An online toy brand wants a radio-controlled stunt quadcopter that looks like a twin-fin jet fighter. Its buyers are parents and hobby beginners; the pilot is eight or older and flies in living rooms and gardens. Children like the jet shape in the listing picture. They return toys that arrive cracked, die after one collision with a chair, or need a tool before the first flight.

The craft must hover by itself when the sticks are released, and flip on command. A rotor must not catch on furniture when the craft brushes past. It stands level on a table. The pack is swapped by hand, cannot go in the wrong way round, and charges outside the craft from a USB lead, whose plug will be made to suit. The brand's 2.4 GHz handset is given.

The maker is a toy moulding works. It has no steam plant, and final assembly is by hand with small screwdrivers and glue.

| Target | Value |
|---|---|
| Volume | 100,000 a year |
| Wholesale price, with handset and lead | about 15 dollars |
| Size, ready to fly | at most 300 long, 250 wide, 75 mm high |
| Flying mass | at most 80 g |
| Supply | 3.7 V nominal, about 16 W in hover |
| Hover time | 0.1 h (6 minutes) |
| Full-throttle lift, fresh pack | at least 1.5 times the weight |
| Radio reach outdoors | at least 25 m |
| Fall onto a hard floor | 1 m, any attitude, still flies |
| Use | dry, 5 to 35 °C |
| Safety | EN 71-1, IEC 62115 |

**Design reasoning**

**Four rotors inside a fighter's outline**

The brief pulls two ways. A quadcopter wants four large discs, while a fighter is a thin nose, a swept wing and a tail. Collisions with chairs mean that the discs must lie inside the outline, so each one becomes a hole through the airframe.

My first layout is the usual square, with two rotors ahead and two behind. Two 68 mm ducts, a 26 mm spine between them and 10 mm rims outside make 2 x 68 + 26 + 20 = 182 mm of width, at the front as well as the rear. That fits the size limit, but the plan is a rectangle. A diamond suits the shape better: one rotor behind the cockpit, one in each wing and one ahead of the nozzle. The wing is then only 92 mm wide at the front rotor. The axes lie 58 mm fore and aft and 54 mm to each side. Neighbours are √(54² + 58²) = 79 mm apart, which leaves 11 mm of material between ducts.

The propellers are 58 mm across, 5 mm clear of the duct wall. I want them as large as the outline allows, because the ideal power for a given lift goes with one over the diameter. Opposite rotors turn the same way. Front against rear gives pitch, left against right gives roll, and one pair against the other gives yaw, so the craft needs no control surfaces.

**What 80 g allows**

The outer wing is a plate about 4 to 5 mm thick. At 0.15 g/cm³, 4.2 mm of foam weighs 0.063 g/cm². A single 1 mm ABS skin weighs 0.105 g/cm², and a closed shell needs two. The airframe and fins are therefore foam. Expanded bead foam would be lighter still, but it needs steam, which the maker lacks. I use foam that rises from a weighed charge in a closed mould.

My first mass budget was 59 g. With this foam the list comes to about 67 g, and I size the drive for that.

Foam can't hold motors in line or take screws, so a cross-shaped PP frame carries motors, board and battery, and the foam sits on top as a bumper. The belly stays deep beside the front duct, where it carries the nose, and shrinks to a shallow rib beside the rear one. Nose, nozzle and engine deck are hollowed from below. In the nose this also sets the balance: each millimetre that the centre of mass moves forward adds 4 / (2 x 58) = 3.4 % to the front rotor's load. I estimate that 1 mm remains.

**Lift, torque and the cell**

Each rotor carries 67 / 4 = 16.8 g, or 0.164 N. Over a 58 mm disc the air must move at √(0.164 / (2 x 1.2 x 0.00264)) = 5.1 m/s, an ideal 0.83 W. A small moulded blade needs about twice that. I expect 17,700 rpm and 0.97 mN m, which is 1.8 W at the shaft.

The price decides the motor. Brushless motors would last longer, but each needs a three-phase controller; a brushed one needs a single MOSFET. A geared brushed motor adds teeth to strip and pieces to fit. I choose an 8 x 16 mm coreless motor with the propeller pressed straight on its 0.8 mm shaft. It is rated at 1 mN m, so hover uses nearly all of it, and at the front, with 3.4 % more load, all of it: 0.97 x 1.034 = 1.00 mN m. At 24,000 rpm lift and torque rise by (24,000 / 17,700)² = 1.84, to 1.8 mN m against a peak of 3. The motor's own bushes carry the 0.3 N of thrust.

Hover draws 4.4 A at 3.7 V, or 16 W. Six minutes take 0.44 Ah, so the cell is 0.5 Ah. At 25C it gives 12.5 A, against 4 x 2.7 = 11 A at full throttle.

Of the 4.1 W per rotor 1.8 W reaches the shaft, and nearly all of the rest, about 2.2 W, heats the motor. A closed pod would keep it in. The frame rings the can only in a slit collar 3.2 mm high, with three fingers above and a narrow leg and the arm's end below, and leaves much of it bare in the wash. I estimate 80 °C at the can.

**The frame and its battery**

The frame is one injection moulding. At this volume every plastic piece earns its own mould, and one piece keeps four motor axes parallel without any jig. The arms are 3.9 mm wide, cored from below, with a 1.9 mm channel on top for two 0.8 mm leads. The wing arms and the rear arm run on as ribs over the battery. The battery header blocks that way for the front arm, so two braces tie it to the corners of the bay.

Thrust pulls each motor upward out of its seat. The collar is moulded at 7.9 mm for the 8 mm can, and a barb on one finger closes over the can's face.

The craft stands on four pod feet and a nose leg. Pushed home, the battery hangs 6.35 mm above the floor, and 6.1 mm when it rests on its latches. A skid on each arm ends at 5.85 mm, so a hard landing reaches the skids first.

The battery is a welded PP case that pushes up into the bay. A door would need a hinge and a catch of its own; two sprung latches on the case do the job, and a pinch frees them. The case enters the bay's mouth about 1 mm before the header's key reaches the socket. The key, and latches that strike the skids when the case is turned round, keep it from going in backwards.

**Electronics and leads**

One 35.4 x 37.2 mm board lies amid the rotors with controller, gyroscope, barometer and receiver. The slide switch is rated at 0.5 A, so it feeds only the logic and lamps, and pull-downs hold the motors off. Each motor's current is measured, and a blocked rotor stops all four after 0.2 s. A MOSFET that failed shorted would still keep its motor running until the battery is pulled. One more, in the part of the battery line that feeds only the motors, therefore cuts all four when one draws current unbidden for 0.2 s or the switch is off. At 5 mΩ it takes 11 x 0.005 = 0.06 V at full throttle. The motor leads end in keyed plugs. The antenna is a bent quarter-wave wire inside the spine.

**Building and mending it**

Motors are pressed into the frame, the board is screwed down, and the plugs go in. Canopy, fins, nose leg and four screw anchors are glued into the foam on a separate bench. The foam drops onto the frame, four screws enter from below, the propellers go on, and the battery is pushed in last. For a repair the same four screws free the foam, which lifts off over the propellers. A fingernail bends the barbed finger back, and a 3 mm rod, put in through the pod's foot, pushes the motor up and out.

**Check against the brief**

- Size: met, 272 x 220 x 65 mm against 300 x 250 x 75 mm.
- Mass: met by estimate as drawn, 67 g; the changes asked for below must share the other 80 - 67 = 13 g, and the foam charge has to be weighed.
- Supply: 3.7 V is met by the single cell. The 16 W isn't shown, as it rests on my guess at the blade's losses; the hover current has to be measured.
- Hover time: to be tested. The cell is flat after 0.5 / 4.4 h = 6.8 minutes, so there is little spare.
- Lift: 1.84 times the weight at 3.7 V. With the cell's sag and the cut-off's 0.06 V, which costs about 2 % of the lift, I estimate 1.62 when fresh, and 1.42 when half used, so flips grow lazy late in a flight. To be tested.
- Reach: to be tested.
- Fall of 1 m: missed by estimate, still to be tested, and my main doubt. The four feet together give about 10 N/mm by estimate, so at best they absorb ½ x 10 x 5.85² = 171 mJ before the skids strike. That is a flat fall of 0.26 m. The foam necks bear only about 5 N at the nose tip, so the carton, which isn't designed yet, must hold the craft by its belly; drop tests of the packed toy must show that it arrives whole. A 1 m fall brings 657 mJ: before release the feet and arms must be made to absorb it, and the necks be reinforced.
- Use: dry only, as nothing is sealed. Motor temperature at 35 °C is to be tested, with a larger motor, since hover leaves the front one no torque in hand. At 5 °C the cell sags more and PP is less tough, so lift, hover time and the fall have to be tested there too.
- Furniture: met for upright legs, as at least 9 mm of foam lies outside each duct and meets them first. That the craft survives a collision with a chair isn't shown: the blow has to be worked out against the nose's 5 N, and the reinforced necks sized for it. Missed for level edges: the blades run up to about 4 mm above the outer rims of the front and wing ducts, and can catch there. The upper grille asked for under Safety must cover these rims too.
- Safety: missed as drawn, and still to be tested. Fingers can reach the blades from above and below, and over those rims, and the bare cans at 80 °C. Each duct needs a grille above and below, too fine for a child's finger, and each can, which hangs below the wing, needs a guard that lets the wash through; all cost some lift. The lower grilles must stay on the frame and the propellers go on before the foam, which then still lifts off over them with the upper grilles. If a motor's MOSFET fails shorted, the cut-off in the motors' line stops all four; that is to be tested with the firmware.
- Pack: met; swapped without tools, keyed, and charged outside the craft. The craft leaves the works assembled, so it needs no tool before its first flight either.
- Level stand: met; the pod feet and the nose leg end at one height.
- Hover with the sticks released, and flips: to be tested with the firmware.
- Price: not costed. Brushed motors, direct drive, the one-piece frame and a single board serve it, but parts, labour, handset and lead have to be added up against the 15 dollars before release.
- Volume: not shown. There is a mould for each plastic piece, but the foam's cure time and the hours of hand assembly have to be worked out for 100,000 a year.

The model that follows doesn't have the grilles, the can guards or the changes for the fall yet, and I hold back its release for them. Hover reaches the front motor's rated torque at 67 / (0.97 x 1.034) = 67 g, so any added weight needs a larger motor, and may need a larger cell. Mass, hover power and time, lift and the energy of a fall must then be worked out anew.

design.py (build123d, millimetres) builds the pieces and their assembly, and ends with product, the parts list, where each made piece names the folder of its shop programs. Its other words: bodies: what moves as one, the first standing still; joins: how the copies of a body hold; joints: a tree, each at 0 in the pose drawn; holds_by: the pair that keeps a setting, or hand, or load; stops: copies that meet at the end of a range; cables: drawn only; order: each copy with the way it comes from, and how far; show: about six seconds of the product at work; yearly: how many are made in a year; spec: the ratings, loads, sizes and flows of such a product; drives: what moves each axis; balances: it walks, flies, swims or balances; tolerances: datums, sizes and fits that matter, by piece. Part 1 of 2:

FILE: design.py
"""Jet-styled stunt quadcopter toy: a foam airframe on a plastic cross frame, with four rotors in a diamond."""

import functools
import math

from build123d import *


DRAFT = 1  # degrees, on moulded walls
LEAST_DRAFT = 0.6  # in slits and on slender pins
SHUT_OFF = 2.2  # degrees, where steel slides onto steel
GLUE_GAP = 0.1
LEAD_IN = 0.3
GATE_ROOM = 0.6  # for the vestige of a gate
STANDING = (Align.CENTER, Align.CENTER, Align.MIN)
HANGING = (Align.CENTER, Align.CENTER, Align.MAX)
UP, DOWN = (0, 0, 1), (0, 0, -1)

# Rotors. The nose points to -y; the origin lies on the floor amid the four axes.
WING_ROTOR_X = 54
KEEL_ROTOR_Y = 58  # the rear one mirrors the front one
ARMS = {"front": (-90, KEEL_ROTOR_Y), "rear": (90, KEEL_ROTOR_Y), "right": (0, WING_ROTOR_X), "left": (180, WING_ROTOR_X)}  # heading, reach
ROTORS = {"front": (0, -KEEL_ROTOR_Y), "rear": (0, KEEL_ROTOR_Y), "right": (WING_ROTOR_X, 0), "left": (-WING_ROTOR_X, 0)}
CLOCKWISE, ANTICLOCKWISE = ("front", "rear"), ("right", "left")  # seen from above
BLADE_ANGLE = {"front": 17, "rear": -17, "right": -18, "left": -18}
DUCT_R, DUCT_BEVEL = 34, 0.55
DUCT_WAIST_Z = {"front": 30, "rear": 31.2, "right": 30, "left": 30}  # the walls open up and down from here

# Wing plate: half of its plan from the nose aft, and the height of its top over a grid
WING_PLAN = [(10, -107.5), (39, -87.5), (46, -58.5), (108, -15.5), (110.2, 17), (88, 45), (45, 58), (45, 66), (78, 95), (78, 112), (61, 119), (38, 116), (10, 113)]
WING_CORNER_R = 2.5
WING_EDGE_R = 0.8
GRID_X = [0, 12, 20, 28, 36, 46, 58, 74, 92, 116]
WING_ROWS = [  # y, thickness, top at each of GRID_X
    (-110, 3.4, [30.4, 30.2, 29.4, 28.2, 27, 25.8, 24.8, 24, 23.4, 22.6]),
    (-80, 3.4, [34.2, 34, 33.2, 31.6, 30.2, 28.8, 27.8, 26.8, 25.6, 24.2]),
    (-50, 4.6, [38.4, 37.8, 36.4, 34.6, 33.2, 32, 30.8, 29.6, 28.2, 26.4]),
    (-20, 4.7, [43, 42.4, 40.4, 37.8, 36.4, 35.2, 33.6, 32.2, 30.6, 28]),
    (10, 4.2, [44.6, 44.2, 42.4, 38.8, 36.8, 35.4, 34.6, 33.8, 32.2, 29.6]),
    (40, 3.9, [43.6, 43, 41.2, 38, 36.2, 35.2, 34.8, 34.2, 31.8, 29]),
    (70, 4.1, [37.6, 37.4, 37, 36.2, 35.2, 34, 33.2, 32.6, 31.4, 29]),
    (100, 3.9, [33.2, 33.2, 33.2, 33.2, 33, 32.8, 32.6, 32.2, 31.6, 30]),
    (130, 3.8, [32.2, 32.2, 32.2, 32.2, 32.2, 32.2, 32, 31.6, 31, 30]),
]
WING_UNDER_Z = 30.4  # the underside rises no higher

# Belly, with an air intake on each side of the nose
BELLY_Z = 18
BELLY_TOP_Z = 34
BELLY_PLAN = [(8, -108.6), (39.6, -87.6), (46.2, -58), (34, -22), (34, 22), (41, 48), (41, 66), (37, 86)]
BELLY_LEAN = 12  # degrees
BELLY_EDGE_R = 2.5
SEAT_Z = 21  # the belly's underside over the frame
BELLY_ARCH = [(-82, 17), (-74, SEAT_Z), (29.5, SEAT_Z), (37, 27), (70, 27), (84, 32), (90, 32), (90, 17)]  # y, z: it stays deep beside the front duct, where it carries the nose, and leaves a shallow rib beside the rear one
INTAKE_PLAN = [(21, -104), (40.5, -90.5), (31, -88), (18, -97)]
INTAKE_TOP_Z = 25.6

# Spine, engine deck and nozzle
SPINE_ROWS = [(-34, 9, 41.6), (-18, 12, 47.5), (24, 14, 47.5), (36, 13, 44)]  # y, half of the flat top, its height
SPINE_FOOT_Z = 35
SPINE_FLANK = 39  # degrees from level
SPINE_EDGE_R = 3
DECK_Y = (68, 110)
DECK_SECTION = [(38.5, 31), (30.5, 36.8)]  # x, z at the foot and the top of its flank
DECK_RUN_OUT = 9
NOZZLE_Z = 30.4
NOZZLE_PROFILE = [(84, 16.6), (102, 16.6), (114, 13.8)]  # y, radius
NOZZLE_FLAT_Z = 27.5

# Nose and canopy: y, half width, bottom, chine, top, fullness above and below (2 is an ellipse)
NOSE_ROWS = [
    (-153, 2.6, 27.1, 27.5, 27.8, 2, 2),
    (-152.2, 4.6, 25.8, 27.5, 28.7, 2.2, 2.2),
    (-150.3, 6.1, 23.6, 27.5, 30.2, 2.2, 2.3),
    (-147, 7.6, 20.7, 27.6, 32.1, 2.2, 2.6),
    (-142, 9.4, 17.6, 27.7, 34.5, 2.2, 2.9),
    (-134, 11.7, 14.4, 27.9, 37.4, 2.2, 3.2),
    (-124, 14.2, 12.4, 28.2, 40.5, 2.3, 3.3),
    (-114, 15.9, 11.6, 28.5, 45.4, 2.2, 3.3),
    (-104, 17, 11.8, 29, 49.6, 2.05, 3.1),
    (-94, 17.5, 12.8, 30, 49.6, 2, 2.9),
    (-84, 17.7, 15, 31, 46, 2, 2.8),
]
CHIN = [(-116, 10), (-112, 17), (-80, 17), (-80, 10)]  # y, z: behind the leg it steps up to the belly
CHINE_LEAN = (12, 13)  # degrees, above and below the chine
NOSE_BLEND = [(-102, 16.2, 32.2, 0.8), (-97, 16.5, 32.8, 3.5), (-85, 16.8, 33.3, 3.5)]  # between nose and wing: y, then x and z of the corner, and its size
CANOPY_ROWS = [
    (-127, 10, 26, 30, 37.8, 2.3, 2),
    (-122, 11.2, 26, 30, 42.2, 2.3, 2),
    (-117, 12.2, 26, 30, 46.5, 2.3, 2),
    (-112, 13, 26, 30, 49.8, 2.3, 2),
    (-107, 13.5, 26, 30, 51.5, 2.3, 2),
    (-102, 13.8, 26, 30, 51, 2.3, 2),
    (-97, 13.9, 26, 30, 49.2, 2.3, 2),
]
SILL = [(-124, 34.9), (-100, 40.4)]  # y, z at the front and the back of the cockpit
COCKPIT_LEAN = 5  # degrees, of its front and back walls
CANOPY_WALL, CANOPY_STEP = 0.95, 3.5  # its wall, and the step of foam that it is set on

# Hollows that lighten nose, nozzle and engine deck from below: x, y, width, length, z of mouth and ceiling, blend
HOLLOWS = [(0, -134.2, 13, 9, 10, 31.2, 1.8), (0, -104.7, 21.2, 18.2, 10, 38, 5), (0, 103.4, 20, 15, 27, 41, 3), *[(x, 97, 12, 13.6, 27, 32.8, 1.5) for x in (25.6, -25.6)]]

# Panel grooves on the right side, in plan
GROOVE_W = 1.2
GROOVE_DEPTH = 0.7
WING_GROOVES = [
    [(79, -21.5), (100.5, -10), (103.5, 15), (86, 39.5), (48, 51), (48, 31)],
    [(86, -3), (95.5, 1), (97.5, 14), (85, 31), (76, 21)],
    [(64, -31), (42.5, -45), (41, -29)],
    [(31, -48), (39.5, -43.5)],
    [(27.5, -42), (34, -37.5), (38.5, -40.5)],
    [(23, -37.5), (33, -31), (38.5, -36)],
    [(26.5, -28.5), (33.5, -23)],
    [(27.7, -75), (28, -86.5), (21.5, -81.5)],
    [(63, 30), (66, 45.5)],
    [(47.5, 77), (73.5, 99), (73.5, 109), (60.5, 114.3), (47.5, 112.5), (47.5, 80)],
    [(19.8, -33), (20, -16)],
    [(20, 14), (20.8, 34)],
    [(16.4, -16), (17.2, 23)],
]
TIP_TICKS = [(105.8, -6), (106.3, 0.5), (106.8, 7)]
TICK_L = 3
SPINE_GROOVE_Y = (-16, 14)
SPINE_GROOVE_L = 40
NOSE_DIAMOND = [(0, -127.5), (5.3, -136.2), (0, -139.3)]

# Fins
FIN_X = 39
FIN_Z = 36.4
FIN_SIDE = [(40, 0), (55, 24.2), (70, 29.4), (74, 0)]  # y, height
FIN_ROOT_T = 7.2
FIN_TIP_T = 3.6
FIN_CORNER_R = 3
FIN_EDGE_R = 1.2
TENON_T, TENON_L, TENON_DEPTH, TENON_Y = 3.4, 24, 2.5, 57

# Nose leg
LEG_Y = -122
LEG_D, LEG_TIP_R = 4.7, 2
LEG_SEAT_Z = 14.3
LEG_FLANGE = (9, 8, 1.2)
LEG_SPIGOT_L = 6
LEG_CORE_D, LEG_CORE_FLOOR = 2.4, 2

# Motor: coreless 8 x 16, shaft 0.8
MOTOR_D, MOTOR_L = 8, 16
MOTOR_SHAFT_D, MOTOR_SHAFT_L = 0.8, 5
MOTOR_NOSE_D, MOTOR_NOSE_H = 3, 0.5
MOTOR_CAP_SUNK = 0.4
MOTOR_LEAD_D, MOTOR_LEAD_SPREAD = 0.8, 1.5  # 26 AWG, thin wall
MOTOR_Z = 29.2  # its front face, level with the tops of the pod's two plain fingers
MOTOR_SEAT_Z = MOTOR_Z - MOTOR_L

# Propeller, 58 x 28; z = 0 is the plane of the blades
PROP_R = 29
PROP_PITCH = 28
PROP_Z = 35.2
HUB_D, HUB_TOP, HUB_BOTTOM = 4.4, 3.5, -5
HUB_STUB_D, HUB_STUB_L = 3.4, 1.2
HUB_BORE_D, HUB_BORE_L = 0.75, 4  # press fit on the 0.8 motor shaft, which stops on the bore's floor
HUB_BORE_BAND = (-0.03, 0.03)  # under and over, held by a ground core pin
ROOT_D, ROOT_L = 4, 6.2
BLADE_PLAN = [(2.8, 1.5), (6, 2.8), (11, 5), (17, 6), (23, 5.1), (27, 3.1)]  # radius, half chord
BLADE_ROWS = [(2.6, 0, 1.3), (3.6, 0.11, 1.26), (4.6, 0.3, 1.2), (5.8, 0.56, 1.1), (7, 0.78, 1), (8.4, 0.93, 0.95), (10, 1, 0.9), (14, 1, 0.8), (18, 1, 0.75), (23, 1, 0.72), (28, 1, 0.72), (33, 1, 0.72), (40, 1, 0.72)]  # radius, share of the pitch, thickness
BLADE_CAMBER = 0.012  # drop over the square of the distance from mid chord
BLADE_EDGE_R = 0.32  # rounds the leading edge, the tip and the trailing edge

# Frame: the mould parts at the top of the tray's floor
FLOOR_Z = 19
WALL = 0.85
ARM_W, CHANNEL_W, ARM_LOW_Z = 3.9, 1.9, 14.5
RIB_TOP_Z, RIB_GAP = 24.2, 0.2  # the wing arms and the rear arm rise to ribs that cross the battery, this far clear of the foam
RIBBED = ("rear", "right", "left")
BRACE = [(1.5, -33), (12, -19.9)]  # the header bars the front arm's way, so two braces tie it to the corners of the bay
BRACE_T = 0.9
GUSSET_Z, GUSSET_L = 8.4, 13  # the floor of the slit for the leads, and where the gusset meets the arm
CHANNEL_END = 10.5  # the channel's floor stops this short of the motor's axis
TRAY_DUCT_GAP = 0.6
LUG_R = 4.2
VENTS = [(6.6, -7.4, 6, 7.6), (6.9, 9.4, 6.6, 11.6)]  # x, y, width, length on the right side
BOSS_D, POST_D, PIN_D = 3.2, 2.4, 1.2

# Pods: an open foot and a slit collar, which leave half of the can bare in the propeller's wash
POD_R, POD_COLLAR_Z, POD_LAND = 5.2, 22.2, 1.5
POD_GRIP_D, POD_BORE_D = MOTOR_D - 0.1, MOTOR_D + 0.05  # press fit for the 8 mm motor can at its foot and in the collar, and play above it
POD_GRIP_BAND = (-0.09, 0)  # under and over: the collar still grips when the motor has warmed it
BARREL_R, BARREL_BORE_R = 3.7, 2.55  # at its top, on which the can stands; a 3 mm rod pushes a worn motor out through it
BARREL_BAND_H, BARREL_BAND_STEP = 2, 0.15  # the band round its foot
POD_LEG = [(0, 1.1, 4.3, 6.4, 2.55), (FLOOR_Z, 0.9, 5.05, 7.2, 2.65), (FLOOR_Z + WALL, 0.95, 4.95, 7.15, 2.6)]  # z; x and half width at the window, and at the tip
POD_LEG_CORE, POD_LEG_SLOT_W = [(1.85, 3.3), (7, 1.5)], 3.6  # x, half width; the slot opens it outward
POD_HEEL_X = 7.4  # the rib on the inner side of the foot
POD_FINGER_W, POD_FINGER_ANGLE, POD_FINGER_TAPER = 3.4, 120, 3  # three fingers stand on the collar
POD_BARB, POD_BARB_Z, POD_EAR_H = 0.6, MOTOR_Z + 0.2, 2  # the outer finger snaps over the can's front face; a nail bends it back by its ear
POD_GROOVE_W, POD_GROOVE_X, POD_GROOVE_R = 2, 1.4, 4.2  # under the barb; it widens downward into the leg

# Battery bay
BAY_PLAY, BAY_LOW_Z = 0.2, 12.7  # its walls line the battery up before the header's blades reach it
BAY_GAP_Y = (2.1, 19.5)  # the side walls are open here, for the battery's latches and two fingertips
BAY_FLARE = 2  # the lead-in of the skids
SKID_PROUD, SKID_FOOT, SKID_L = 0.5, 2.4, 8.5  # each arm ends in a skid, which meets the floor before the battery does
GUIDE_X, GUIDE_OUT, GUIDE_LOW_Z = 7, 2.2, 10  # two guides on each end wall

# Anchors that take the frame's screws in the foam
ANCHORS = [(x, y) for x in (22.5, -22.5) for y in (-24.5, 24.5)]
ANCHOR_NOSE_D, ANCHOR_FLANGE_D, ANCHOR_SHANK_D, ANCHOR_SHANK_L = 3.4, 5.8, 4, 7
ANCHOR_FLANGE_T, ANCHOR_CORE_D = 0.95, 1.8
ANCHOR_SEAT_H = 0.8
ANCHOR_VANE_SPAN, ANCHOR_VANE_T, ANCHOR_VANE_H = 6.6, 1.3, 5  # two vanes keep it from turning with its screw
ANCHOR_PLACES = [Location((x, y), math.copysign(45, x * y)) for x, y in ANCHORS]  # the vanes lie along the foam between the ducts

# Pan head tapping screw 1.4 x 4
SCREW_D, SCREW_L, SCREW_HEAD_D, SCREW_HEAD_H = 1.4, 4, 2.7, 1.16
SCREW_PILOT_D, SCREW_CLEAR_D = 1.1, 1.7

# Flight board and what is soldered through it
BOARD_Z, BOARD_T = 24.6, 0.8
BOARD_TOP_Z = BOARD_Z + BOARD_T
BOARD_W, BOARD_L, BOARD_WAIST_R, BOARD_CORNER_R = 35.4, 37.2, 39.8, 2
POCKET_W, POCKET_L, POCKET_WAIST_R, POCKET_CORNER_R = 37.8, 44, 37.8, 4
POCKET_ROOF = [(20, 36.4), (11, 43.7)]  # x, z: it follows the spine
BOARD_SCREWS = [(10.8, -11), (-12.4, -11.6), (-13, 15.8)]
BOARD_PINS = [(-15.4, -16.2), (9.6, 17)]
BOARD_PIN_HOLE_D = 1.4
HEADER_Y = -15.6
HEADER_PITCH, HEADER_HOLE_D, HEADER_TAIL, HEADER_TAIL_L = 2.5, 1.1, 0.6, 1.5  # battery blade connector, 2.5 mm pitch
HEADER_WAYS = ["+", "+", "key", "thermistor", "-", "-"]  # from the right; the key is too thick for a contact's slot
HEADER_X = [((len(HEADER_WAYS) - 1) / 2 - k) * HEADER_PITCH for k in range(len(HEADER_WAYS))]
BLADES = [(x, way) for x, way in zip(HEADER_X, HEADER_WAYS) if way != "key"]
KEY_X = HEADER_X[HEADER_WAYS.index("key")]
HEADER_BODY = (15.4, 3.6, BOARD_Z - FLOOR_Z + WALL)
HEADER_BLADE, HEADER_KEY = (0.6, 2.6, 4), (1.3, 2.6, 4.4)
SWITCH_AT = (14.5, -13.8)
SWITCH_BODY = (3.7, 8.5, 3.5)
SWITCH_LEVER = (1.5, 2, 7)
SWITCH_TRAVEL, SWITCH_PITCH, SWITCH_HOLE_D = 2, 2.5, 0.9
SOCKET_REACH = {"front": 11.4, "rear": 14, "right": 9.7, "left": 9.7}  # motor sockets, along each arm's line
RISER_REACH = {"front": 19.4, "rear": 19.4, "right": 15.2, "left": 15.2}  # where the leads rise past the board's edge
SOCKET_BODY, SOCKET_PITCH = (5, 6.6, 2.2), 2.2  # wire-to-board connector, 2.2 mm pitch, two ways, pressed in from above
PLUG_BODY, PLUG_Z = (4.2, 4.8, 2), 0.4  # and its height above the board
PLUG_GRIP, PLUG_KEY = 0.04, (0.5, 1.2)  # its friction lock, and the key on one flank
LAMP_X, LAMP_Y, LAMP_Z = 10.6, -22.6, BOARD_Z + 3.1  # back of its flange
LAMP_LEG_Y = -16.6
LAMP_D, LAMP_L, LAMP_FLANGE_D, LAMP_PITCH, LAMP_LEG, LAMP_HOLE_D = 3, 5.2, 3.8, 2.54, 0.5, 0.9  # 3 mm lamp
LAMP_NOTCH_W = 4  # the lamp's flange and a cradle on the frame shut it against the front rotor's wash
ANTENNA_AT, ANTENNA_TURN = (13.6, 16.6), -45
ANTENNA_D, ANTENNA_HOLE_D, ANTENNA_TAIL, ANTENNA_RISE, ANTENNA_RUN, ANTENNA_BEND_R = 0.5, 0.7, 1.6, 16.8, 14.8, 1.5  # a quarter wave at 2.4 GHz; the pocket's roof steadies its bend
BAROMETER_AT, BAROMETER_FOAM, BAROMETER_FOAM_R = (-9.4, 6.6), (6, 5, 3), 1  # open-cell foam keeps gusts and light off the sensor

# Battery
CASE_W, CASE_L, CASE_H, CASE_WALL, CASE_CORNER_R = 24, 48, 11.8, 0.8, 2
CASE_Y = 4.5
CASE_Z = FLOOR_Z - WALL - CASE_H
CASE_DRAFT = 1.5  # degrees, outside
LID_Z = CASE_H - CASE_WALL  # its inner face, above the case's underside
RIM_T, WELD_BITE, WELD_DEPTH = 0.7, 0.25, 0.4  # shear joint: the rim locates the lid, whose edge melts this far into the wall as it sinks onto its rests
LID_REST_Y, LID_REST_OUT = (-8, 6, 20), 0.4
LATCH_Y, LATCH_W, LATCH_TAPER = 9.8, 9, 3  # a pinch on both latches frees the battery; degrees
LATCH_ROOT, LATCH_GAP, LATCH_T, LATCH_TIP_T, LATCH_LEAN = 1.2, 1, 1.2, 0.85, 1  # height of its root, room and thickness there, thickness at its top; degrees
BARB, BARB_PLAY, BARB_H = 0.8, 0.1, 2.4  # a square barb: how far it lies over the tray's floor, its arm's gap to the window's edge, and its ramp's height
BARB_ROOM = 0.25  # under the barb, with the battery pushed home
BARB_Z = CASE_H + WALL + BARB_ROOM
GRIP_RIB_Z, GRIP_RIB_R = (2.5, 4.5, 6.5, 8.5), 0.4
CELL_W, CELL_L, CELL_T, CELL_BOARD_L = 20, 35, 8, 3  # 802035 pouch cell; its protection board adds to the length
CELL_Y, CELL_PLAY = -11.2, 0.6  # the end with the protection board, and its gap to the bulkhead
CELL_Z = CASE_Z + (CASE_H - CELL_T) / 2
CELL_LEAD_D, CELL_LEAD_X, CELL_LEAD_Z, SENSE_LEAD_D = 1.4, 7.6, CASE_Z + 4, 0.6
PAD, PAD_CORNER_R = (14, 24, 1.5), 2  # one on each face of the cell, squeezed by a quarter; they leave it room to swell
JACK_BODY, JACK_EARS = (16, 4.4, 6), (18.4, 4.4)  # the battery's socket, and its plan over the ears that the lid holds down
JACK_TAG, JACK_TAG_X = (0.6, 2.4, 3), 3


def both_sides(half):
    """A closed outline from its right half."""
    return [*half, *[(-x, y) for x, y in reversed(half)]]


def lean(height, angle=DRAFT):
    """How far a wall with that draft moves over its height."""
    return height * math.tan(math.radians(angle))


def on_arm(name, reach, z=0):
    """A place on an arm's line, with x pointing out along the arm."""
    return Rot(0, 0, ARMS[name][0]) * Pos(reach, 0, z)


# ---- Airframe


def wing_level(row, share):
    """Heights across one row: share 0 is the underside, 1 the top, 0.5 the line where the mould parts."""
    _, thick, tops = row
    return [top if share == 1 else min(top - thick, WING_UNDER_Z) + share * thick for top in tops]


def wing_sheet(lower, upper=None, rows=WING_ROWS, grid=GRID_X):
    """The solid between two levels of the wing; with no upper level it reaches up past the whole craft."""
    xs = [-x for x in grid[:0:-1]] + grid
    sections = []
    for row in rows:
        levels = wing_level(row, lower), wing_level(row, upper) if upper else [90] * len(grid)
        under, over = ([Vector(x, row[0], z) for x, z in zip(xs, zs[:0:-1] + zs)] for zs in levels)
        skins = [Edge.make_spline(line, parameters=xs) for line in (under, over)]
        sections.append(Wire([*skins, *(Edge.make_line(under[k], over[k]) for k in (0, -1))]))
    return Solid.make_loft(sections)


def hull_section(y, half, bottom, chine, top, *fullness):
    """A rounded section across the nose, widest at its chine, from which both halves lean in."""
    edges = []
    for rise, full, angle in zip((top - chine, bottom - chine), fullness, CHINE_LEAN):
        inward, points = lean(abs(rise), angle), []
        for k in range(13):
            c, s = math.cos(k * math.pi / 12), math.sin(k * math.pi / 12) if k % 12 else 0
            r = (abs(c) ** full + s**full) ** (-1 / full)
            points.append(Vector((half - inward * r * s) * r * c, y, chine + rise * r * s))
        ways = [Vector(-inward, 0, way * rise) * (math.pi / 12) for way in (1, -1)]
        edges.append(Edge.make_spline(points, ways, parameters=list(range(13)), scale=False))
    return Wire(edges)


def hull(rows, inset=0):
    """A smooth body through its rows, or the one that lies inset inside it."""
    sections = []
    for k, (y, half, bottom, chine, top, *fullness) in enumerate(rows):
        before, after = rows[max(k - 1, 0)], rows[min(k + 1, len(rows) - 1)]
        slope = (after[4] - before[4]) / (after[0] - before[0])
        sections.append(hull_section(y, half - 1.05 * inset, bottom + inset, chine, top - inset * math.hypot(1, slope), *fullness))
    return Solid.make_loft(sections)


def cockpit(inset=0):
    """The room above the sill, between its front and back walls."""
    (front, low), (back, high) = SILL
    rise = 20
    with BuildPart() as room:
        with BuildSketch(Plane.YZ):
            flare = lean(rise, COCKPIT_LEAN)
            Polygon((front + inset, low), (back - inset, high), (back - inset + flare, high + rise), (front + inset - flare, low + rise), align=None)
        extrude(amount=25, both=True)
    return room.part


def groove_plan(lines):
    """Grooves along lines on the right side, and their mirror images."""
    with BuildSketch() as plan:
        for line in lines:
            for side in (1, -1):
                points = [Vector(side * x, y) for x, y in line]
                for a, b in zip(points, points[1:]):
                    with Locations((a + b) / 2):
                        SlotCenterToCenter((b - a).length, GROOVE_W, rotation=math.degrees(math.atan2(b.Y - a.Y, b.X - a.X)))
    return plan.sketch


def groove_cutters(plan, *skins):
    """Prisms on that plan, which reach one groove's depth into the top of the skins."""
    foot, top = 27, 55
    with BuildPart() as cutters:
        extrude(Pos(0, 0, foot) * plan, amount=top - foot, dir=UP)
        for skin in skins:
            add(Pos(0, 0, -GROOVE_DEPTH) * skin, mode=Mode.SUBTRACT)
    return [s for s in cutters.solids() if s.vertices().sort_by(Axis.Z)[-1].Z > top - 1]


def duct_mouth(centre, skin):
    """Cuts the bevel round a duct's upper rim, which follows the top of the skin."""
    ways = [Vector(1, 0).rotate(Axis.Z, 15 * k) for k in range(24)]
    rim = [max(point.Z for point, _ in skin.find_intersection_points(Axis(Vector(centre) + DUCT_R * way, UP))) for way in ways]
    inner, outer = DUCT_R - DUCT_BEVEL, DUCT_R + 2 * DUCT_BEVEL
    rings = [(inner, [10] * 24), (inner, [z - 2 * DUCT_BEVEL for z in rim]), (outer, [z + DUCT_BEVEL for z in rim]), (outer, [60] * 24)]
    lines = [[Vector(*centre, z) + r * way for way, z in zip(ways, heights)] for r, heights in rings]
    return Solid.make_loft([Wire([Edge.make_spline(line, periodic=True, parameters=list(range(25)))]) for line in lines], ruled=True)


def wing():
    skin = wing_sheet(0, 1)
    with BuildPart() as plate:
        with BuildSketch(Plane.XY.offset(BELLY_Z)) as plan:
            Polygon(*both_sides(WING_PLAN), align=None)
            fillet(plan.vertices(), WING_CORNER_R)
        extrude(amount=35)
        add(skin, mode=Mode.INTERSECT)
        fillet([e for face in plate.faces().sort_by(SortBy.AREA)[-2:] for e in face.edges()], WING_EDGE_R)
        add([duct_mouth(centre, skin) for centre in ROTORS.values()], mode=Mode.SUBTRACT)
    return plate.part


def spine():
    with BuildPart() as ridge:
        for y, half, top in SPINE_ROWS:
            with BuildSketch(Plane.XZ.offset(-y)) as section:
                Polygon(*both_sides([(half + lean(top - SPINE_FOOT_Z, 90 - SPINE_FLANK), SPINE_FOOT_Z), (half, top)]), align=None)
                fillet(section.vertices().group_by(Axis.Y)[-1], SPINE_EDGE_R)
        loft(ruled=True)
    return ridge.part


def belly():
    with BuildPart() as body:
        with BuildSketch(Plane.XY.offset(BELLY_TOP_Z)):
            Polygon(*both_sides(BELLY_PLAN), align=None)
        extrude(amount=BELLY_TOP_Z - BELLY_Z, dir=DOWN, taper=BELLY_LEAN)
        fillet([e for e in body.edges() if BELLY_Z + 1 < e.center().Z < BELLY_TOP_Z - 1], 1.5 * BELLY_EDGE_R)
        fillet(body.faces().sort_by(Axis.Z)[0].edges(), BELLY_EDGE_R)
        with BuildSketch(Plane.YZ):
            Polygon(*BELLY_ARCH, align=None)
        extrude(amount=50, both=True, mode=Mode.SUBTRACT)
        with BuildSketch(Plane.XY.offset(BELLY_Z - 1)) as intakes:
            Polygon(*INTAKE_PLAN, align=None)
            fillet(intakes.vertices(), 1.5)
            mirror(about=Plane.YZ)
        extrude(amount=INTAKE_TOP_Z - BELLY_Z + 1, dir=UP, taper=2 * DRAFT, mode=Mode.SUBTRACT)
        add(wing_sheet(0.5), mode=Mode.SUBTRACT)
    return body.part


def tail():
    (_, foot), (_, top) = DECK_SECTION
    with BuildPart() as engine:
        with BuildSketch(Plane.XZ.offset(-DECK_Y[0])) as section:
            Polygon(*both_sides(DECK_SECTION), align=None)
            fillet(section.vertices().group_by(Axis.Y)[-1], 2 * SPINE_EDGE_R)
        extrude(amount=DECK_Y[1] - DECK_Y[0], dir=(0, 1, 0))
        with BuildSketch(Plane.YZ):  # the deck runs out toward the trailing edge
            Polygon((DECK_Y[1] - DECK_RUN_OUT, top + 0.2), (DECK_Y[1] + 0.5, foot + 1), (DECK_Y[1] + 0.5, top + 0.2), align=None)
        extrude(amount=50, both=True, mode=Mode.SUBTRACT)
        with BuildSketch(Plane.XY.offset(NOZZLE_Z)) as barrel:
            Polygon((0, NOZZLE_PROFILE[0][0]), *[(r, y) for y, r in NOZZLE_PROFILE], (0, NOZZLE_PROFILE[-1][0] + 2), align=None)
            fillet(barrel.vertices().filter_by(lambda v: v.X > 1 and v.Y > NOZZLE_PROFILE[0][0] + 1), 3)
        revolve(axis=Axis((0, 0, NOZZLE_Z), (0, 1, 0)))
        split(bisect_by=Plane.XY.offset(NOZZLE_FLAT_Z))
        with BuildSketch(Plane.XY.offset(foot + 0.5)):  # level seats for the fins
            with Locations(*both_sides([(FIN_X, (FIN_SIDE[0][0] + FIN_SIDE[-1][0]) / 2)])):
                RectangleRounded(FIN_ROOT_T + 0.5, FIN_SIDE[-1][0] - FIN_SIDE[0][0] + 0.5, FIN_EDGE_R)
        extrude(amount=FIN_Z - foot - 0.5, taper=2 * DRAFT)
    return engine.part


def nose():
    cone = hull(NOSE_ROWS)
    with BuildPart() as body:
        add(cone)
        add(groove_cutters(groove_plan([NOSE_DIAMOND]), cone), mode=Mode.SUBTRACT)
        with BuildSketch(Plane.YZ):
            Polygon(*CHIN, align=None)
        extrude(amount=25, both=True, mode=Mode.SUBTRACT)
        step = hull(CANOPY_ROWS, CANOPY_WALL + 2 * GLUE_GAP) - Pos(0, 0, CANOPY_STEP) * cockpit(-2)
        add(cockpit() - step, mode=Mode.SUBTRACT)
        with BuildSketch(Plane.XY.offset(LEG_SEAT_Z)):
            with Locations((0, LEG_Y + GATE_ROOM / 2)):
                RectangleRounded(LEG_FLANGE[0] + 2 * GLUE_GAP, LEG_FLANGE[1] + 2 * GLUE_GAP + GATE_ROOM, 1)
        extrude(amount=5, dir=DOWN, taper=-2 * DRAFT, mode=Mode.SUBTRACT)
        with BuildSketch(Plane.XY.offset(LEG_SEAT_Z)):
            with Locations((0, LEG_Y)):
                Circle(LEG_D / 2 + GLUE_GAP / 2)
        extrude(amount=LEG_SPIGOT_L + 0.5, taper=DRAFT, mode=Mode.SUBTRACT)
    return body.part


def nose_blends():
    with BuildPart() as pair:
        for y, x, z, size in NOSE_BLEND:
            with BuildSketch(Plane.XZ.offset(-y)):
                with BuildLine():
                    on_nose, on_wing = (x - 0.45 * size - 0.1, z + size), (x + size, z - 0.25 * size - 0.1)
                    ThreePointArc(on_nose, (x + 0.12 * size, z + 0.16 * size), on_wing)
                    Polyline(on_wing, (x - 0.5 * size, z - 0.5 * size), on_nose)
                make_face()
        loft(ruled=True)
        mirror(about=Plane.YZ)
    return pair.part


def duct(waist_z):
    reach = 25
    with BuildPart() as bore:
        with BuildSketch(Plane.XZ):
            mouth = DUCT_R + lean(reach)
            Polygon((0, waist_z - reach), (mouth, waist_z - reach), (DUCT_R, waist_z), (mouth, waist_z + reach), (0, waist_z + reach), align=None)
        revolve(axis=Axis.Z)
    return bore.part


def waisted(width, length, waist_r, corner_r, ducts=("right", "left")):
    """A rounded rectangle that gives way to those ducts."""
    with BuildSketch() as plan:
        RectangleRounded(width, length, corner_r)
        with Locations(*[ROTORS[name] for name in ducts]):
            Circle(waist_r, mode=Mode.SUBTRACT)
    return plan.sketch


def airframe_rooms():
    """Board pocket, hollows, notches for lamps and ribs, anchor holes and fin mortises."""
    with BuildPart() as rooms:
        with BuildSketch(Plane.XY.offset(SEAT_Z - 1)):
            add(waisted(POCKET_W, POCKET_L, POCKET_WAIST_R, POCKET_CORNER_R, ROTORS))
        extrude(amount=POCKET_ROOF[-1][1] - SEAT_Z + 2, taper=DRAFT)
        with BuildSketch(Plane.XZ):
            Polygon(*both_sides([(POCKET_ROOF[0][0], 0), *POCKET_ROOF]), align=None)
        extrude(amount=POCKET_L, both=True, mode=Mode.INTERSECT)
        for x, y, width, length, mouth, ceiling, blend in HOLLOWS:
            with BuildSketch(Plane.XY.offset(ceiling)):
                with Locations((x, y)):
                    RectangleRounded(width, length, blend + 2.5)
            extrude(amount=ceiling - mouth, dir=DOWN, taper=-DRAFT)
            fillet(rooms.faces(Select.LAST).sort_by(Axis.Z)[-1].edges(), blend)
        with BuildSketch(Plane.XZ.offset(-LAMP_Y)):
            with Locations(*both_sides([(LAMP_X, LAMP_Z)])):
                Circle(LAMP_NOTCH_W / 2)
                Polygon(*both_sides([(LAMP_NOTCH_W / 2 + lean(LAMP_Z - SEAT_Z + 1), SEAT_Z - 1 - LAMP_Z), (LAMP_NOTCH_W / 2, 0)]), align=None)
        extrude(amount=LAMP_L, both=True)
        with BuildSketch(Plane.XY.offset(SEAT_Z - 1)):
            for name in RIBBED:
                with Locations(on_arm(name, ARMS[name][1] - DUCT_R - 2)):
                    Rectangle(6, ARM_W + 2 * RIB_GAP)
        extrude(amount=RIB_TOP_Z + RIB_GAP - SEAT_Z + 1, taper=DRAFT)
        with BuildSketch(Plane.XY.offset(SEAT_Z - 1)):
            with Locations(*ANCHORS):
                Circle((ANCHOR_SHANK_D + GLUE_GAP) / 2 + lean(1))
        extrude(amount=ANCHOR_SHANK_L + 1.5, taper=DRAFT)
        with BuildSketch(Plane.XY.offset(SEAT_Z + ANCHOR_VANE_H + 0.5)):
            with Locations(*ANCHOR_PLACES):
                Rectangle(ANCHOR_VANE_SPAN - GLUE_GAP, ANCHOR_VANE_T - GLUE_GAP)
        extrude(amount=ANCHOR_VANE_H + 1.5, dir=DOWN, taper=-DRAFT)
        with BuildSketch(Plane.XY.offset(FIN_Z - TENON_DEPTH - GLUE_GAP)):
            with Locations(*both_sides([(FIN_X, TENON_Y)])):
                RectangleRounded(TENON_T, TENON_L, 1)
        extrude(amount=TENON_DEPTH + 1, taper=-DRAFT)
    return rooms.part


@functools.cache
def make_airframe():
    with BuildSketch() as panel_lines:
        add(groove_plan(WING_GROOVES))
        with Locations(*both_sides(TIP_TICKS)):
            SlotOverall(TICK_L, GROOVE_W)
        with Locations(*[(0, y) for y in SPINE_GROOVE_Y]):
            Rectangle(SPINE_GROOVE_L, GROOVE_W)
    with BuildPart() as airframe:
        add(wing())
        add(spine())
        add(belly())
        add(tail())
        add(nose())
        add(nose_blends())
        add([Pos(*ROTORS[name]) * duct(z) for name, z in DUCT_WAIST_Z.items()], mode=Mode.SUBTRACT)
        add(airframe_rooms(), mode=Mode.SUBTRACT)
        add(groove_cutters(panel_lines.sketch, wing_sheet(0, 1), spine()), mode=Mode.SUBTRACT)
    return airframe.part


def make_canopy():
    with BuildPart() as canopy:
        add(hull(CANOPY_ROWS))
        add(cockpit(GLUE_GAP), mode=Mode.INTERSECT)
        add(hull(CANOPY_ROWS, CANOPY_WALL), mode=Mode.SUBTRACT)
    return canopy.part


def make_fin():
    height = max(z for _, z in FIN_SIDE)
    with BuildPart() as fin:
        with BuildSketch(Plane.YZ) as side:
            Polygon(*FIN_SIDE, align=None)
            fillet(side.vertices().filter_by(lambda v: v.Y > 1), FIN_CORNER_R)
        extrude(amount=FIN_ROOT_T, both=True)
        with BuildSketch(Plane.XZ):
            Polygon(*both_sides([(FIN_ROOT_T / 2, 0), (FIN_TIP_T / 2, height)]), align=None)
        extrude(amount=100, both=True, mode=Mode.INTERSECT)
        fillet([e for flank in fin.faces().sort_by(SortBy.AREA)[-2:] for e in flank.edges() if e.center().Z > 1], FIN_EDGE_R)
        with BuildSketch():
            with Locations((0, TENON_Y)):
                RectangleRounded(TENON_T, TENON_L, 1)
        extrude(amount=TENON_DEPTH, dir=DOWN, taper=DRAFT)
        chamfer(fin.faces().sort_by(Axis.Z)[0].edges(), 0.4)
    return fin.part


def make_nose_leg():
    """z = 0 is the face of the flange that bears on the nose."""
    r, core, depth = LEG_D / 2, LEG_CORE_D / 2, LEG_SPIGOT_L + LEG_SEAT_Z - LEG_CORE_FLOOR
    with BuildPart() as leg:
        with BuildSketch(Plane.XZ) as profile:
            Polygon((0, -LEG_SEAT_Z), (r - lean(LEG_SEAT_Z, LEAST_DRAFT), -LEG_SEAT_Z), (r, 0), (r - lean(LEG_SPIGOT_L), LEG_SPIGOT_L), (0, LEG_SPIGOT_L), align=None)
            fillet(profile.vertices().group_by(Axis.Y)[0].sort_by(Axis.X)[-1], LEG_TIP_R)
            chamfer(profile.vertices().group_by(Axis.Y)[-1].sort_by(Axis.X)[-1], LEAD_IN)
        revolve(axis=Axis.Z)
        with BuildSketch():
            RectangleRounded(*LEG_FLANGE[:2], 1)
        extrude(amount=LEG_FLANGE[2], dir=DOWN)
        with Locations((0, 0, LEG_SPIGOT_L)):
            Cone(core - lean(depth, LEAST_DRAFT), core, depth, align=HANGING, mode=Mode.SUBTRACT)
    return leg.part


def make_anchor():
    """z = 0 is the face of the flange that bears on the belly."""
    nose_l, r = SEAT_Z - FLOOR_Z, ANCHOR_SHANK_D / 2
    with BuildPart() as anchor:
        with BuildSketch(Plane.XZ) as profile:
            Polygon((0, -nose_l), (ANCHOR_NOSE_D / 2, -nose_l), (ANCHOR_NOSE_D / 2, 0), (r, 0), (r - lean(ANCHOR_SHANK_L), ANCHOR_SHANK_L), (0, ANCHOR_SHANK_L), align=None)
            chamfer([profile.vertices().group_by(Axis.Y)[k].sort_by(Axis.X)[-1] for k in (0, -1)], LEAD_IN)
        revolve(axis=Axis.Z)
        Cylinder(ANCHOR_FLANGE_D / 2, ANCHOR_FLANGE_T, align=HANGING)
        with BuildSketch():
            Rectangle(ANCHOR_VANE_SPAN, ANCHOR_VANE_T)
        extrude(amount=ANCHOR_VANE_H, taper=DRAFT)
        chamfer(anchor.edges(Select.LAST).filter_by(Axis.Y).group_by(Axis.Z)[-1], 2 * LEAD_IN)
        with Locations((0, 0, -nose_l)):
            Cylinder(SCREW_PILOT_D / 2, SCREW_L, align=STANDING, mode=Mode.SUBTRACT)
        with Locations((0, 0, ANCHOR_SHANK_L)):  # cored out above the thread
            depth = ANCHOR_SHANK_L + nose_l - SCREW_L
            Cone(ANCHOR_CORE_D / 2 - lean(depth), ANCHOR_CORE_D / 2, depth, align=HANGING, mode=Mode.SUBTRACT)
    return anchor.part


# ---- Frame


def bay_plan(grow=0):
    with BuildSketch() as plan:
        with Locations((0, CASE_Y)):
            RectangleRounded(CASE_W + 2 * (BAY_PLAY + grow), CASE_L + 2 * (BAY_PLAY + grow), CASE_CORNER_R + grow)
    return plan.sketch


def tray_plan(inset=0):
    with BuildSketch() as plan:
        x, y = ANCHORS[1]
        RectangleRounded(2 * (x + LUG_R - inset), 2 * (y + LUG_R - inset), LUG_R - inset)
        with Locations(*ROTORS.values()):
            Circle(DUCT_R + TRAY_DUCT_GAP + inset, mode=Mode.SUBTRACT)
    return plan.sketch


BAY_REACH = {"front": CASE_L / 2 - CASE_Y, "rear": CASE_L / 2 + CASE_Y, "right": CASE_W / 2, "left": CASE_W / 2}


def arm_span(name):
    """From a motor's axis to the inside of the battery bay."""
    return ARMS[name][1] - BAY_REACH[name] - BAY_PLAY


def arm(name):
    """From a pod on the origin toward -x: heel, gusset, beam and skid, and the rib that carries the beam on over the battery."""
    bay, skid_z, foot_z = -arm_span(name), CASE_Z - SKID_PROUD, GUSSET_Z - WALL
    under = [
        (-BARREL_BORE_R, foot_z), (-POD_HEEL_X, foot_z), (-POD_HEEL_X - 0.1, GUSSET_Z + 0.6), (-GUSSET_L, ARM_LOW_Z), (bay + SKID_L, ARM_LOW_Z - 1),
        (bay + BAY_FLARE + SKID_FOOT, skid_z), (bay + BAY_FLARE, skid_z), (bay - 0.1, BAY_LOW_Z + 1), (bay - 0.1, FLOOR_Z),
    ]
    end = -ARMS[name][1] - ARM_W / 2
    over = [(end, FLOOR_Z), (end + lean(RIB_TOP_Z - FLOOR_Z), RIB_TOP_Z), (bay + SKID_L / 2, RIB_TOP_Z)] if name in RIBBED else [(bay, SEAT_Z)]
    with BuildPart() as beam:
        for amount, way in ((RIB_TOP_Z - FLOOR_Z, UP), (FLOOR_Z - skid_z, DOWN)):
            with BuildSketch(Plane.XY.offset(FLOOR_Z)):
                Rectangle(1 - end, ARM_W, align=(Align.MAX, Align.CENTER))
            extrude(amount=amount, dir=way, taper=LEAST_DRAFT)
        with BuildSketch(Plane.XZ):
            Polygon(*under, *over, (-GUSSET_L, SEAT_Z), (-BARREL_BORE_R, SEAT_Z), align=None)
        extrude(amount=ARM_W, both=True, mode=Mode.INTERSECT)
        with BuildSketch(Plane.XY.offset(foot_z)):
            with Locations((-POD_HEEL_X, 0)):
                Rectangle(POD_HEEL_X - BARREL_BORE_R, WALL + 0.1, align=(Align.MIN, Align.CENTER))
        extrude(amount=foot_z, dir=DOWN, taper=LEAST_DRAFT)
    return beam.part


def arm_hollow(name):
    """It cores an arm from below, and leaves a web behind the slit and another across the skid."""
    bay, web = -arm_span(name), BAY_FLARE + SKID_FOOT / 2
    with BuildPart() as hollow:
        with BuildSketch(Plane.XY.offset(FLOOR_Z - WALL)):
            for start, end in ((bay, bay + web - 0.5), (bay + web + 0.5, -CHANNEL_END - WALL)):
                with Locations((start, 0)):
                    Rectangle(end - start, CHANNEL_W, align=(Align.MIN, Align.CENTER))
        extrude(amount=FLOOR_Z - CASE_Z + SKID_PROUD, dir=DOWN, taper=-LEAST_DRAFT)
        with BuildSketch(Plane.XZ):  # the bay's wall runs through
            back = bay + WALL + 0.15
            Polygon((bay - 1, BAY_LOW_Z), (back, BAY_LOW_Z), (back + lean(FLOOR_Z - BAY_LOW_Z), FLOOR_Z), (bay - 1, FLOOR_Z), align=None)
        extrude(amount=ARM_W, both=True, mode=Mode.SUBTRACT)
    return hollow.part


def braces():
    start, end = (Vector(point) for point in BRACE)
    with BuildPart() as pair:
        for amount, way in ((SEAT_Z - FLOOR_Z, UP), (FLOOR_Z - ARM_LOW_Z + 1, DOWN)):
            with BuildSketch(Plane.XY.offset(FLOOR_Z)):
                with Locations((start + end) / 2):
                    Rectangle((end - start).length, BRACE_T, rotation=Vector(1, 0).get_angle(end - start))
            extrude(amount=amount, dir=way, taper=LEAST_DRAFT)
        mirror(about=Plane.YZ)
    return pair.part


def bay_guide():
    """A rib on the outside of an end wall, whose foot slopes into the bay; y = 0 is the wall's inner face."""
    with BuildPart() as guide:
        with BuildSketch(Plane.XY.offset(FLOOR_Z)):
            Rectangle(WALL + 0.05, GUIDE_OUT, align=(Align.CENTER, Align.MIN))
        extrude(amount=FLOOR_Z - GUIDE_LOW_Z, dir=DOWN, taper=LEAST_DRAFT)
        with BuildSketch(Plane.YZ):
            Polygon((0, BAY_LOW_Z + 1), (GUIDE_OUT - WALL, GUIDE_LOW_Z), (0, GUIDE_LOW_Z), align=None)
        extrude(amount=WALL, both=True, mode=Mode.SUBTRACT)
    return guide.part


def bay_room():
    """The battery's room, with a chamfer round its mouth."""
    depth = FLOOR_Z - WALL - BAY_LOW_Z
    with BuildPart() as room:
        extrude(Pos(0, 0, FLOOR_Z - WALL) * bay_plan(), amount=depth, dir=DOWN, taper=-LEAST_DRAFT)
        extrude(Pos(0, 0, BAY_LOW_Z) * bay_plan(LEAD_IN), amount=0.8, dir=UP, taper=25)
    return room.part


def pod():
    """Barrel, leg, collar and fingers on the motor's axis, before they are bored."""
    with BuildPart() as body:
        for angle, top in ((0, MOTOR_Z + POD_EAR_H), (POD_FINGER_ANGLE, MOTOR_Z), (-POD_FINGER_ANGLE, MOTOR_Z)):
            with BuildSketch(Plane.XY.offset(POD_COLLAR_Z)):
                Rectangle(POD_R + 1, POD_FINGER_W, rotation=angle, align=(Align.MIN, Align.CENTER))
            extrude(amount=top - POD_COLLAR_Z, taper=POD_FINGER_TAPER)
        Cylinder(POD_R, POD_COLLAR_Z, align=STANDING)
        with Locations((0, 0, FLOOR_Z)):
            height = MOTOR_Z + POD_EAR_H - FLOOR_Z
            Cone(POD_R, POD_R - lean(height), height, align=STANDING, mode=Mode.INTERSECT)
        with BuildSketch(Plane.XZ):
            foot, band = (BARREL_R - lean(MOTOR_SEAT_Z - z, LEAST_DRAFT) for z in (0, BARREL_BAND_H))
            Polygon((0, 0), (foot - BARREL_BAND_STEP, 0), (band - BARREL_BAND_STEP, BARREL_BAND_H), (band, BARREL_BAND_H), (BARREL_R, MOTOR_SEAT_Z), (0, MOTOR_SEAT_Z), align=None)
        revolve(axis=Axis.Z)
        for z, window_x, window_w, tip_x, tip_w in POD_LEG:
            with BuildSketch(Plane.XY.offset(z)):
                Polygon((window_x, -window_w), (tip_x, -tip_w), (tip_x, tip_w), (window_x, window_w), align=None)
        loft(ruled=True)
    return body.part


def pod_bore():
    """The motor's seat: a straight land in the collar, which springs open over its pin, and lead-ins there and at the fingers' tips."""
    grip, r, top = POD_GRIP_D / 2, POD_BORE_D / 2, MOTOR_Z + POD_EAR_H
    mouth = r + lean(MOTOR_Z - POD_COLLAR_Z)
    with BuildPart() as bore:
        with BuildSketch(Plane.XZ):
            Polygon(
                (0, MOTOR_SEAT_Z), (grip, MOTOR_SEAT_Z), (grip + lean(FLOOR_Z - MOTOR_SEAT_Z, LEAST_DRAFT), FLOOR_Z), (grip, FLOOR_Z + LEAD_IN),
                (grip, FLOOR_Z + LEAD_IN + POD_LAND), (r, POD_COLLAR_Z), (mouth, MOTOR_Z), (POD_GROOVE_R, top), (0, top), align=None,
            )
        revolve(axis=Axis.Z)
    return bore.part


def pod_barb():
    """The can pushes it aside on its way in."""
    tip, back, top = MOTOR_D / 2 - POD_BARB, POD_GROOVE_R + LEAD_IN, MOTOR_Z + POD_EAR_H
    with BuildPart() as barb:
        with BuildSketch(Plane.XZ):
            Polygon((tip, POD_BARB_Z), (back, POD_BARB_Z), (back, top), (POD_GROOVE_R + 0.05, top), (tip + 0.01, POD_BARB_Z + LEAD_IN), align=None)
        revolve(axis=Axis.Z)
        with BuildSketch(Plane.XY.offset(POD_BARB_Z)):
            Rectangle(POD_R, POD_GROOVE_W - 0.1, align=(Align.MIN, Align.CENTER))
        extrude(amount=POD_EAR_H, taper=DRAFT, mode=Mode.INTERSECT)
    return barb.part


def pod_core():
    """The inside of the foot; it runs on up through the leg as a window, and inside the collar as a groove that ends under the barb."""
    with BuildPart() as core:
        with BuildSketch(Plane.XY.offset(POD_BARB_Z)):
            with Locations((POD_GROOVE_X, 0)):
                Rectangle(POD_HEEL_X, POD_GROOVE_W, align=(Align.MIN, Align.CENTER))
        extrude(amount=POD_BARB_Z - MOTOR_SEAT_Z, dir=DOWN, taper=-SHUT_OFF)
        with BuildSketch(Plane.XZ):
            outside = POD_HEEL_X + LEAD_IN
            Polygon((0, POD_BARB_Z), (0, 0), (outside, 0), (outside, FLOOR_Z), (POD_GROOVE_R + lean(POD_BARB_Z - FLOOR_Z, LEAST_DRAFT), FLOOR_Z), (POD_GROOVE_R, POD_BARB_Z), align=None)
        revolve(axis=Axis.Z, mode=Mode.INTERSECT)
        Cone(BARREL_BORE_R + lean(MOTOR_SEAT_Z, LEAST_DRAFT), BARREL_BORE_R, MOTOR_SEAT_Z, align=STANDING)
        with BuildSketch():
            section = Polygon(*[(x, -y) for x, y in POD_LEG_CORE], *reversed(POD_LEG_CORE), align=None)
        extrude(amount=MOTOR_SEAT_Z, dir=UP, taper=LEAST_DRAFT)
        with BuildSketch(Plane.XY.offset(MOTOR_SEAT_Z)):  # beside the can it shuts on the seat's pin
            add(section)
            offset(amount=-lean(MOTOR_SEAT_Z, LEAST_DRAFT), kind=Kind.INTERSECTION)
        extrude(amount=FLOOR_Z - MOTOR_SEAT_Z, dir=UP, taper=SHUT_OFF)
        with BuildSketch():
            with Locations((outside, 0)):
                Rectangle(outside - POD_GROOVE_R, POD_LEG_SLOT_W, align=(Align.MAX, Align.CENTER))
        extrude(amount=FLOOR_Z, dir=UP, taper=LEAST_DRAFT)
    return core.part


def lead_slit():
    """The way of the leads out of the pod and up into the arm's channel; under it the barrel is whole."""
    with BuildPart() as slit:
        with BuildSketch(Plane.XY.offset(FLOOR_Z)):
            Rectangle(CHANNEL_END, CHANNEL_W, align=(Align.MAX, Align.CENTER))
        extrude(amount=FLOOR_Z - GUSSET_Z, dir=DOWN, taper=LEAST_DRAFT)
    return slit.part


def lamp_cradle():
    """A lamp's flange lies on it; together they shut the notch in the foam."""
    with BuildPart() as cradle:
        with BuildSketch(Plane.XY.offset(FLOOR_Z)):
            with Locations((0, LAMP_Y - 0.5)):
                Rectangle(LAMP_FLANGE_D + 0.2, WALL + 0.05)
        extrude(amount=LAMP_Z - FLOOR_Z - 1.3, taper=LEAST_DRAFT)
        with Locations((0, LAMP_Y, LAMP_Z)):
            Cylinder(LAMP_NOTCH_W / 2, LAMP_L, rotation=(90, 0, 0), mode=Mode.SUBTRACT)
    return cradle.part

@functools.cache
def make_frame():
    pods = {name: on_arm(name, reach) for name, (_, reach) in ARMS.items()}
    catch_x = latch_x(BARB_Z) + BARB_PLAY
    with BuildPart() as frame:
        # tray and battery bay
        extrude(Pos(0, 0, FLOOR_Z - WALL) * tray_plan(), amount=SEAT_Z - FLOOR_Z + WALL, dir=UP)
        extrude(Pos(0, 0, FLOOR_Z) * bay_plan(WALL + 0.05), amount=FLOOR_Z - BAY_LOW_Z, dir=DOWN, taper=LEAST_DRAFT)
        extrude(Pos(0, 0, FLOOR_Z) * tray_plan(WALL), amount=5, dir=UP, mode=Mode.SUBTRACT)
        with BuildSketch(Plane.XY.offset(FLOOR_Z - WALL)):
            with Locations((0, sum(BAY_GAP_Y) / 2)):
                Rectangle(2 * CASE_W, BAY_GAP_Y[1] - BAY_GAP_Y[0])
        extrude(amount=FLOOR_Z - BAY_LOW_Z, dir=DOWN, taper=-LEAST_DRAFT, mode=Mode.SUBTRACT)
        with Locations((0, CASE_Y)), PolarLocations(0, 2), Locations(*both_sides([(GUIDE_X, CASE_L / 2 + BAY_PLAY)])):
            add(bay_guide())
        # arms and pods
        add([place * arm(name) for name, place in pods.items()])
        add(braces())
        add(bay_room(), mode=Mode.SUBTRACT)
        add([place * arm_hollow(name) for name, place in pods.items()], mode=Mode.SUBTRACT)
        for feature, mode in ((pod(), Mode.ADD), (pod_bore(), Mode.SUBTRACT), (pod_barb(), Mode.ADD), (pod_core(), Mode.SUBTRACT), (lead_slit(), Mode.SUBTRACT)):
            add([place * feature for place in pods.values()], mode=mode)
        # channels for the leads
        with BuildSketch(Plane.XY.offset(FLOOR_Z)):
            Rectangle(2 * WING_ROTOR_X, CHANNEL_W)
            with GridLocations(1, KEEL_ROTOR_Y + ARM_W / 2 + 1, 1, 2):
                Rectangle(CHANNEL_W, KEEL_ROTOR_Y - ARM_W / 2 - 1)
        extrude(amount=MOTOR_Z - FLOOR_Z + 1, taper=-LEAST_DRAFT, mode=Mode.SUBTRACT)
        # bosses, posts and pins for the board, and cradles for its lamps
        with BuildSketch(Plane.XY.offset(FLOOR_Z)):
            with Locations(*BOARD_SCREWS):
                Circle(BOSS_D / 2)
            with Locations(*BOARD_PINS):
                Circle(POST_D / 2)
        extrude(amount=BOARD_Z - FLOOR_Z, taper=DRAFT)
        with Locations(*[(x, y, BOARD_Z) for x, y in BOARD_PINS]):
            Cylinder(PIN_D / 2, BOARD_T, align=STANDING)
            with Locations((0, 0, BOARD_T)):
                Cone(PIN_D / 2, PIN_D / 2 - 0.2, 0.6, align=STANDING)
        with Locations(*[(x, y, BOARD_Z) for x, y in BOARD_SCREWS]):
            Hole(SCREW_PILOT_D / 2, BOARD_Z - FLOOR_Z)
        with Locations(*both_sides([(LAMP_X, 0)])):
            add(lamp_cradle())
        # seats for the anchors
        with BuildSketch(Plane.XY.offset(FLOOR_Z)):
            with Locations(*ANCHORS):
                Circle(LUG_R - WALL / 2)
                Circle(ANCHOR_NOSE_D / 2 + BAY_PLAY, mode=Mode.SUBTRACT)
        extrude(amount=ANCHOR_SEAT_H)
        # openings in the floor: screws, header, switch lever, the battery's latches, vents
        with BuildSketch(Plane.XY.offset(FLOOR_Z)):
            with Locations(*ANCHORS):
                Circle(SCREW_CLEAR_D / 2)
            with Locations((0, HEADER_Y)):
                RectangleRounded(HEADER_BODY[0] + 2 * BAY_PLAY, HEADER_BODY[1] + 2 * BAY_PLAY, LEAD_IN)
            with Locations(SWITCH_AT):
                RectangleRounded(SWITCH_LEVER[0] + 0.8, SWITCH_LEVER[1] + SWITCH_TRAVEL + 1, 0.5)
            with Locations(*both_sides([((CASE_W / 2 + catch_x) / 2, LATCH_Y)])):
                RectangleRounded(catch_x - CASE_W / 2, LATCH_W - 0.2, LEAD_IN)
            for x, y, width, length in VENTS:
                with Locations(*both_sides([(x, y)])):
                    RectangleRounded(width, length, 1.5)
        extrude(amount=WALL, dir=DOWN, mode=Mode.SUBTRACT)
    return frame.part


# ---- Propellers


def blade_sheet(hand, lower=-0.5, upper=0.5, half_width=8):
    """The twisted, cambered sheet that the blade along +x is cut from, between two shares of its thickness; hand 1 turns anticlockwise."""
    sections = []
    for r, share, thick in BLADE_ROWS:
        slope = hand * share * PROP_PITCH / (2 * math.pi * r)
        ys = (-half_width, 0, half_width)
        under, over = ([Vector(r, y, slope * y - share * BLADE_CAMBER * y * y + level * thick * math.hypot(1, slope)) for y in ys] for level in (lower, upper))
        skins = [Edge.make_spline(line, parameters=list(ys)) for line in (under, over)]
        sections.append(Wire([*skins, *(Edge.make_line(under[k], over[k]) for k in (0, -1))]))
    return Solid.make_loft(sections)


def propeller(hand):
    with BuildPart() as blade:
        with BuildSketch():
            with BuildLine():
                edge = Spline(*BLADE_PLAN, (PROP_R, 0), *[(r, -y) for r, y in reversed(BLADE_PLAN)])
                Line(edge @ 0, edge @ 1)
            make_face()
        extrude(amount=10, both=True)
        add(blade_sheet(hand), mode=Mode.INTERSECT)
        rim = [e for face in blade.faces().sort_by(SortBy.AREA)[-2:] for e in face.edges()]
        fillet([e for e in rim if e.center().X > ROOT_L / 2], BLADE_EDGE_R)
    with BuildPart() as prop:
        with BuildSketch(Plane.XZ) as hub:
            r, step = HUB_D / 2, HUB_BOTTOM + HUB_STUB_L
            Polygon((0, HUB_BOTTOM), (HUB_STUB_D / 2, HUB_BOTTOM), (r - lean(-step), step), (r, 0), (r - lean(HUB_TOP), HUB_TOP), (0, HUB_TOP), align=None)
            fillet(hub.vertices().group_by(Axis.Y)[-1].sort_by(Axis.X)[-1], 1.4)
        revolve(axis=Axis.Z)
        with BuildSketch() as root:
            Rectangle(ROOT_L, ROOT_D / 2, align=(Align.CENTER, Align.MIN))
            fillet(root.vertices().group_by(Axis.Y)[-1], 0.6)
        revolve(axis=Axis.X)
        with PolarLocations(0, 2):
            add(blade.part)
        with Locations((0, 0, HUB_BOTTOM)):
            Cylinder(HUB_BORE_D / 2, HUB_BORE_L, align=STANDING, mode=Mode.SUBTRACT)
            Cone(HUB_BORE_D / 2 + 0.3, HUB_BORE_D / 2, 0.3, align=STANDING, mode=Mode.SUBTRACT)
    return prop.part


def make_propeller_cw():
    return propeller(-1)


def make_propeller_ccw():
    return propeller(1)


# ---- Flight board, antenna and the barometer's foam


def make_flight_board():
    holes = {
        SCREW_CLEAR_D: BOARD_SCREWS,
        BOARD_PIN_HOLE_D: BOARD_PINS,
        HEADER_HOLE_D: [(x, HEADER_Y) for x, _ in BLADES],
        ANTENNA_HOLE_D: [ANTENNA_AT],
    }
    with BuildPart() as board:
        with BuildSketch():
            add(waisted(BOARD_W, BOARD_L, BOARD_WAIST_R, BOARD_CORNER_R))
            for d, places in holes.items():
                with Locations(*places):
                    Circle(d / 2, mode=Mode.SUBTRACT)
            with Locations(SWITCH_AT), GridLocations(1, SWITCH_PITCH, 1, 3):
                Circle(SWITCH_HOLE_D / 2, mode=Mode.SUBTRACT)
            with Locations(*both_sides([(LAMP_X, LAMP_LEG_Y)])), GridLocations(LAMP_PITCH, 1, 2, 1):
                Circle(LAMP_HOLE_D / 2, mode=Mode.SUBTRACT)
        extrude(amount=BOARD_T)
    return board.part


def make_antenna():
    """z = 0 is the top of the board."""
    with BuildPart() as antenna:
        with BuildLine():
            FilletPolyline((0, 0, -ANTENNA_TAIL), (0, 0, ANTENNA_RISE), (0, -ANTENNA_RUN, ANTENNA_RISE), radius=ANTENNA_BEND_R)
        with BuildSketch(Plane.XY.offset(-ANTENNA_TAIL)):
            Circle(ANTENNA_D / 2)
        sweep()
    return antenna.part


def make_barometer_foam():
    with BuildPart() as foam:
        with BuildSketch():
            RectangleRounded(*BAROMETER_FOAM[:2], BAROMETER_FOAM_R)
        extrude(amount=BAROMETER_FOAM[2])
    return foam.part


# ---- Battery case; z = 0 is its underside, and x and y are the craft's


def case_plan(inset=0):
    with BuildSketch() as plan:
        with Locations((0, CASE_Y)):
            RectangleRounded(CASE_W - 2 * inset, CASE_L - 2 * inset, CASE_CORNER_R - min(inset, 1.5))
    return plan.sketch


def case_room():
    """The inside, and the mouth that locates the lid; the step between them is the weld's bite."""
    with BuildPart() as room:
        extrude(Pos(0, 0, LID_Z) * case_plan(RIM_T + WELD_BITE), amount=LID_Z - CASE_WALL, dir=DOWN, taper=LEAST_DRAFT)
        fillet(room.faces().sort_by(Axis.Z)[0].edges(), CASE_WALL / 2)
        extrude(Pos(0, 0, LID_Z) * case_plan(RIM_T), amount=CASE_WALL, dir=UP)
    return room.part


def latch_x(z):
    """The outer face of the right latch at that height."""
    return CASE_W / 2 + LATCH_GAP + LATCH_T + lean(z - LATCH_ROOT, LATCH_LEAN)
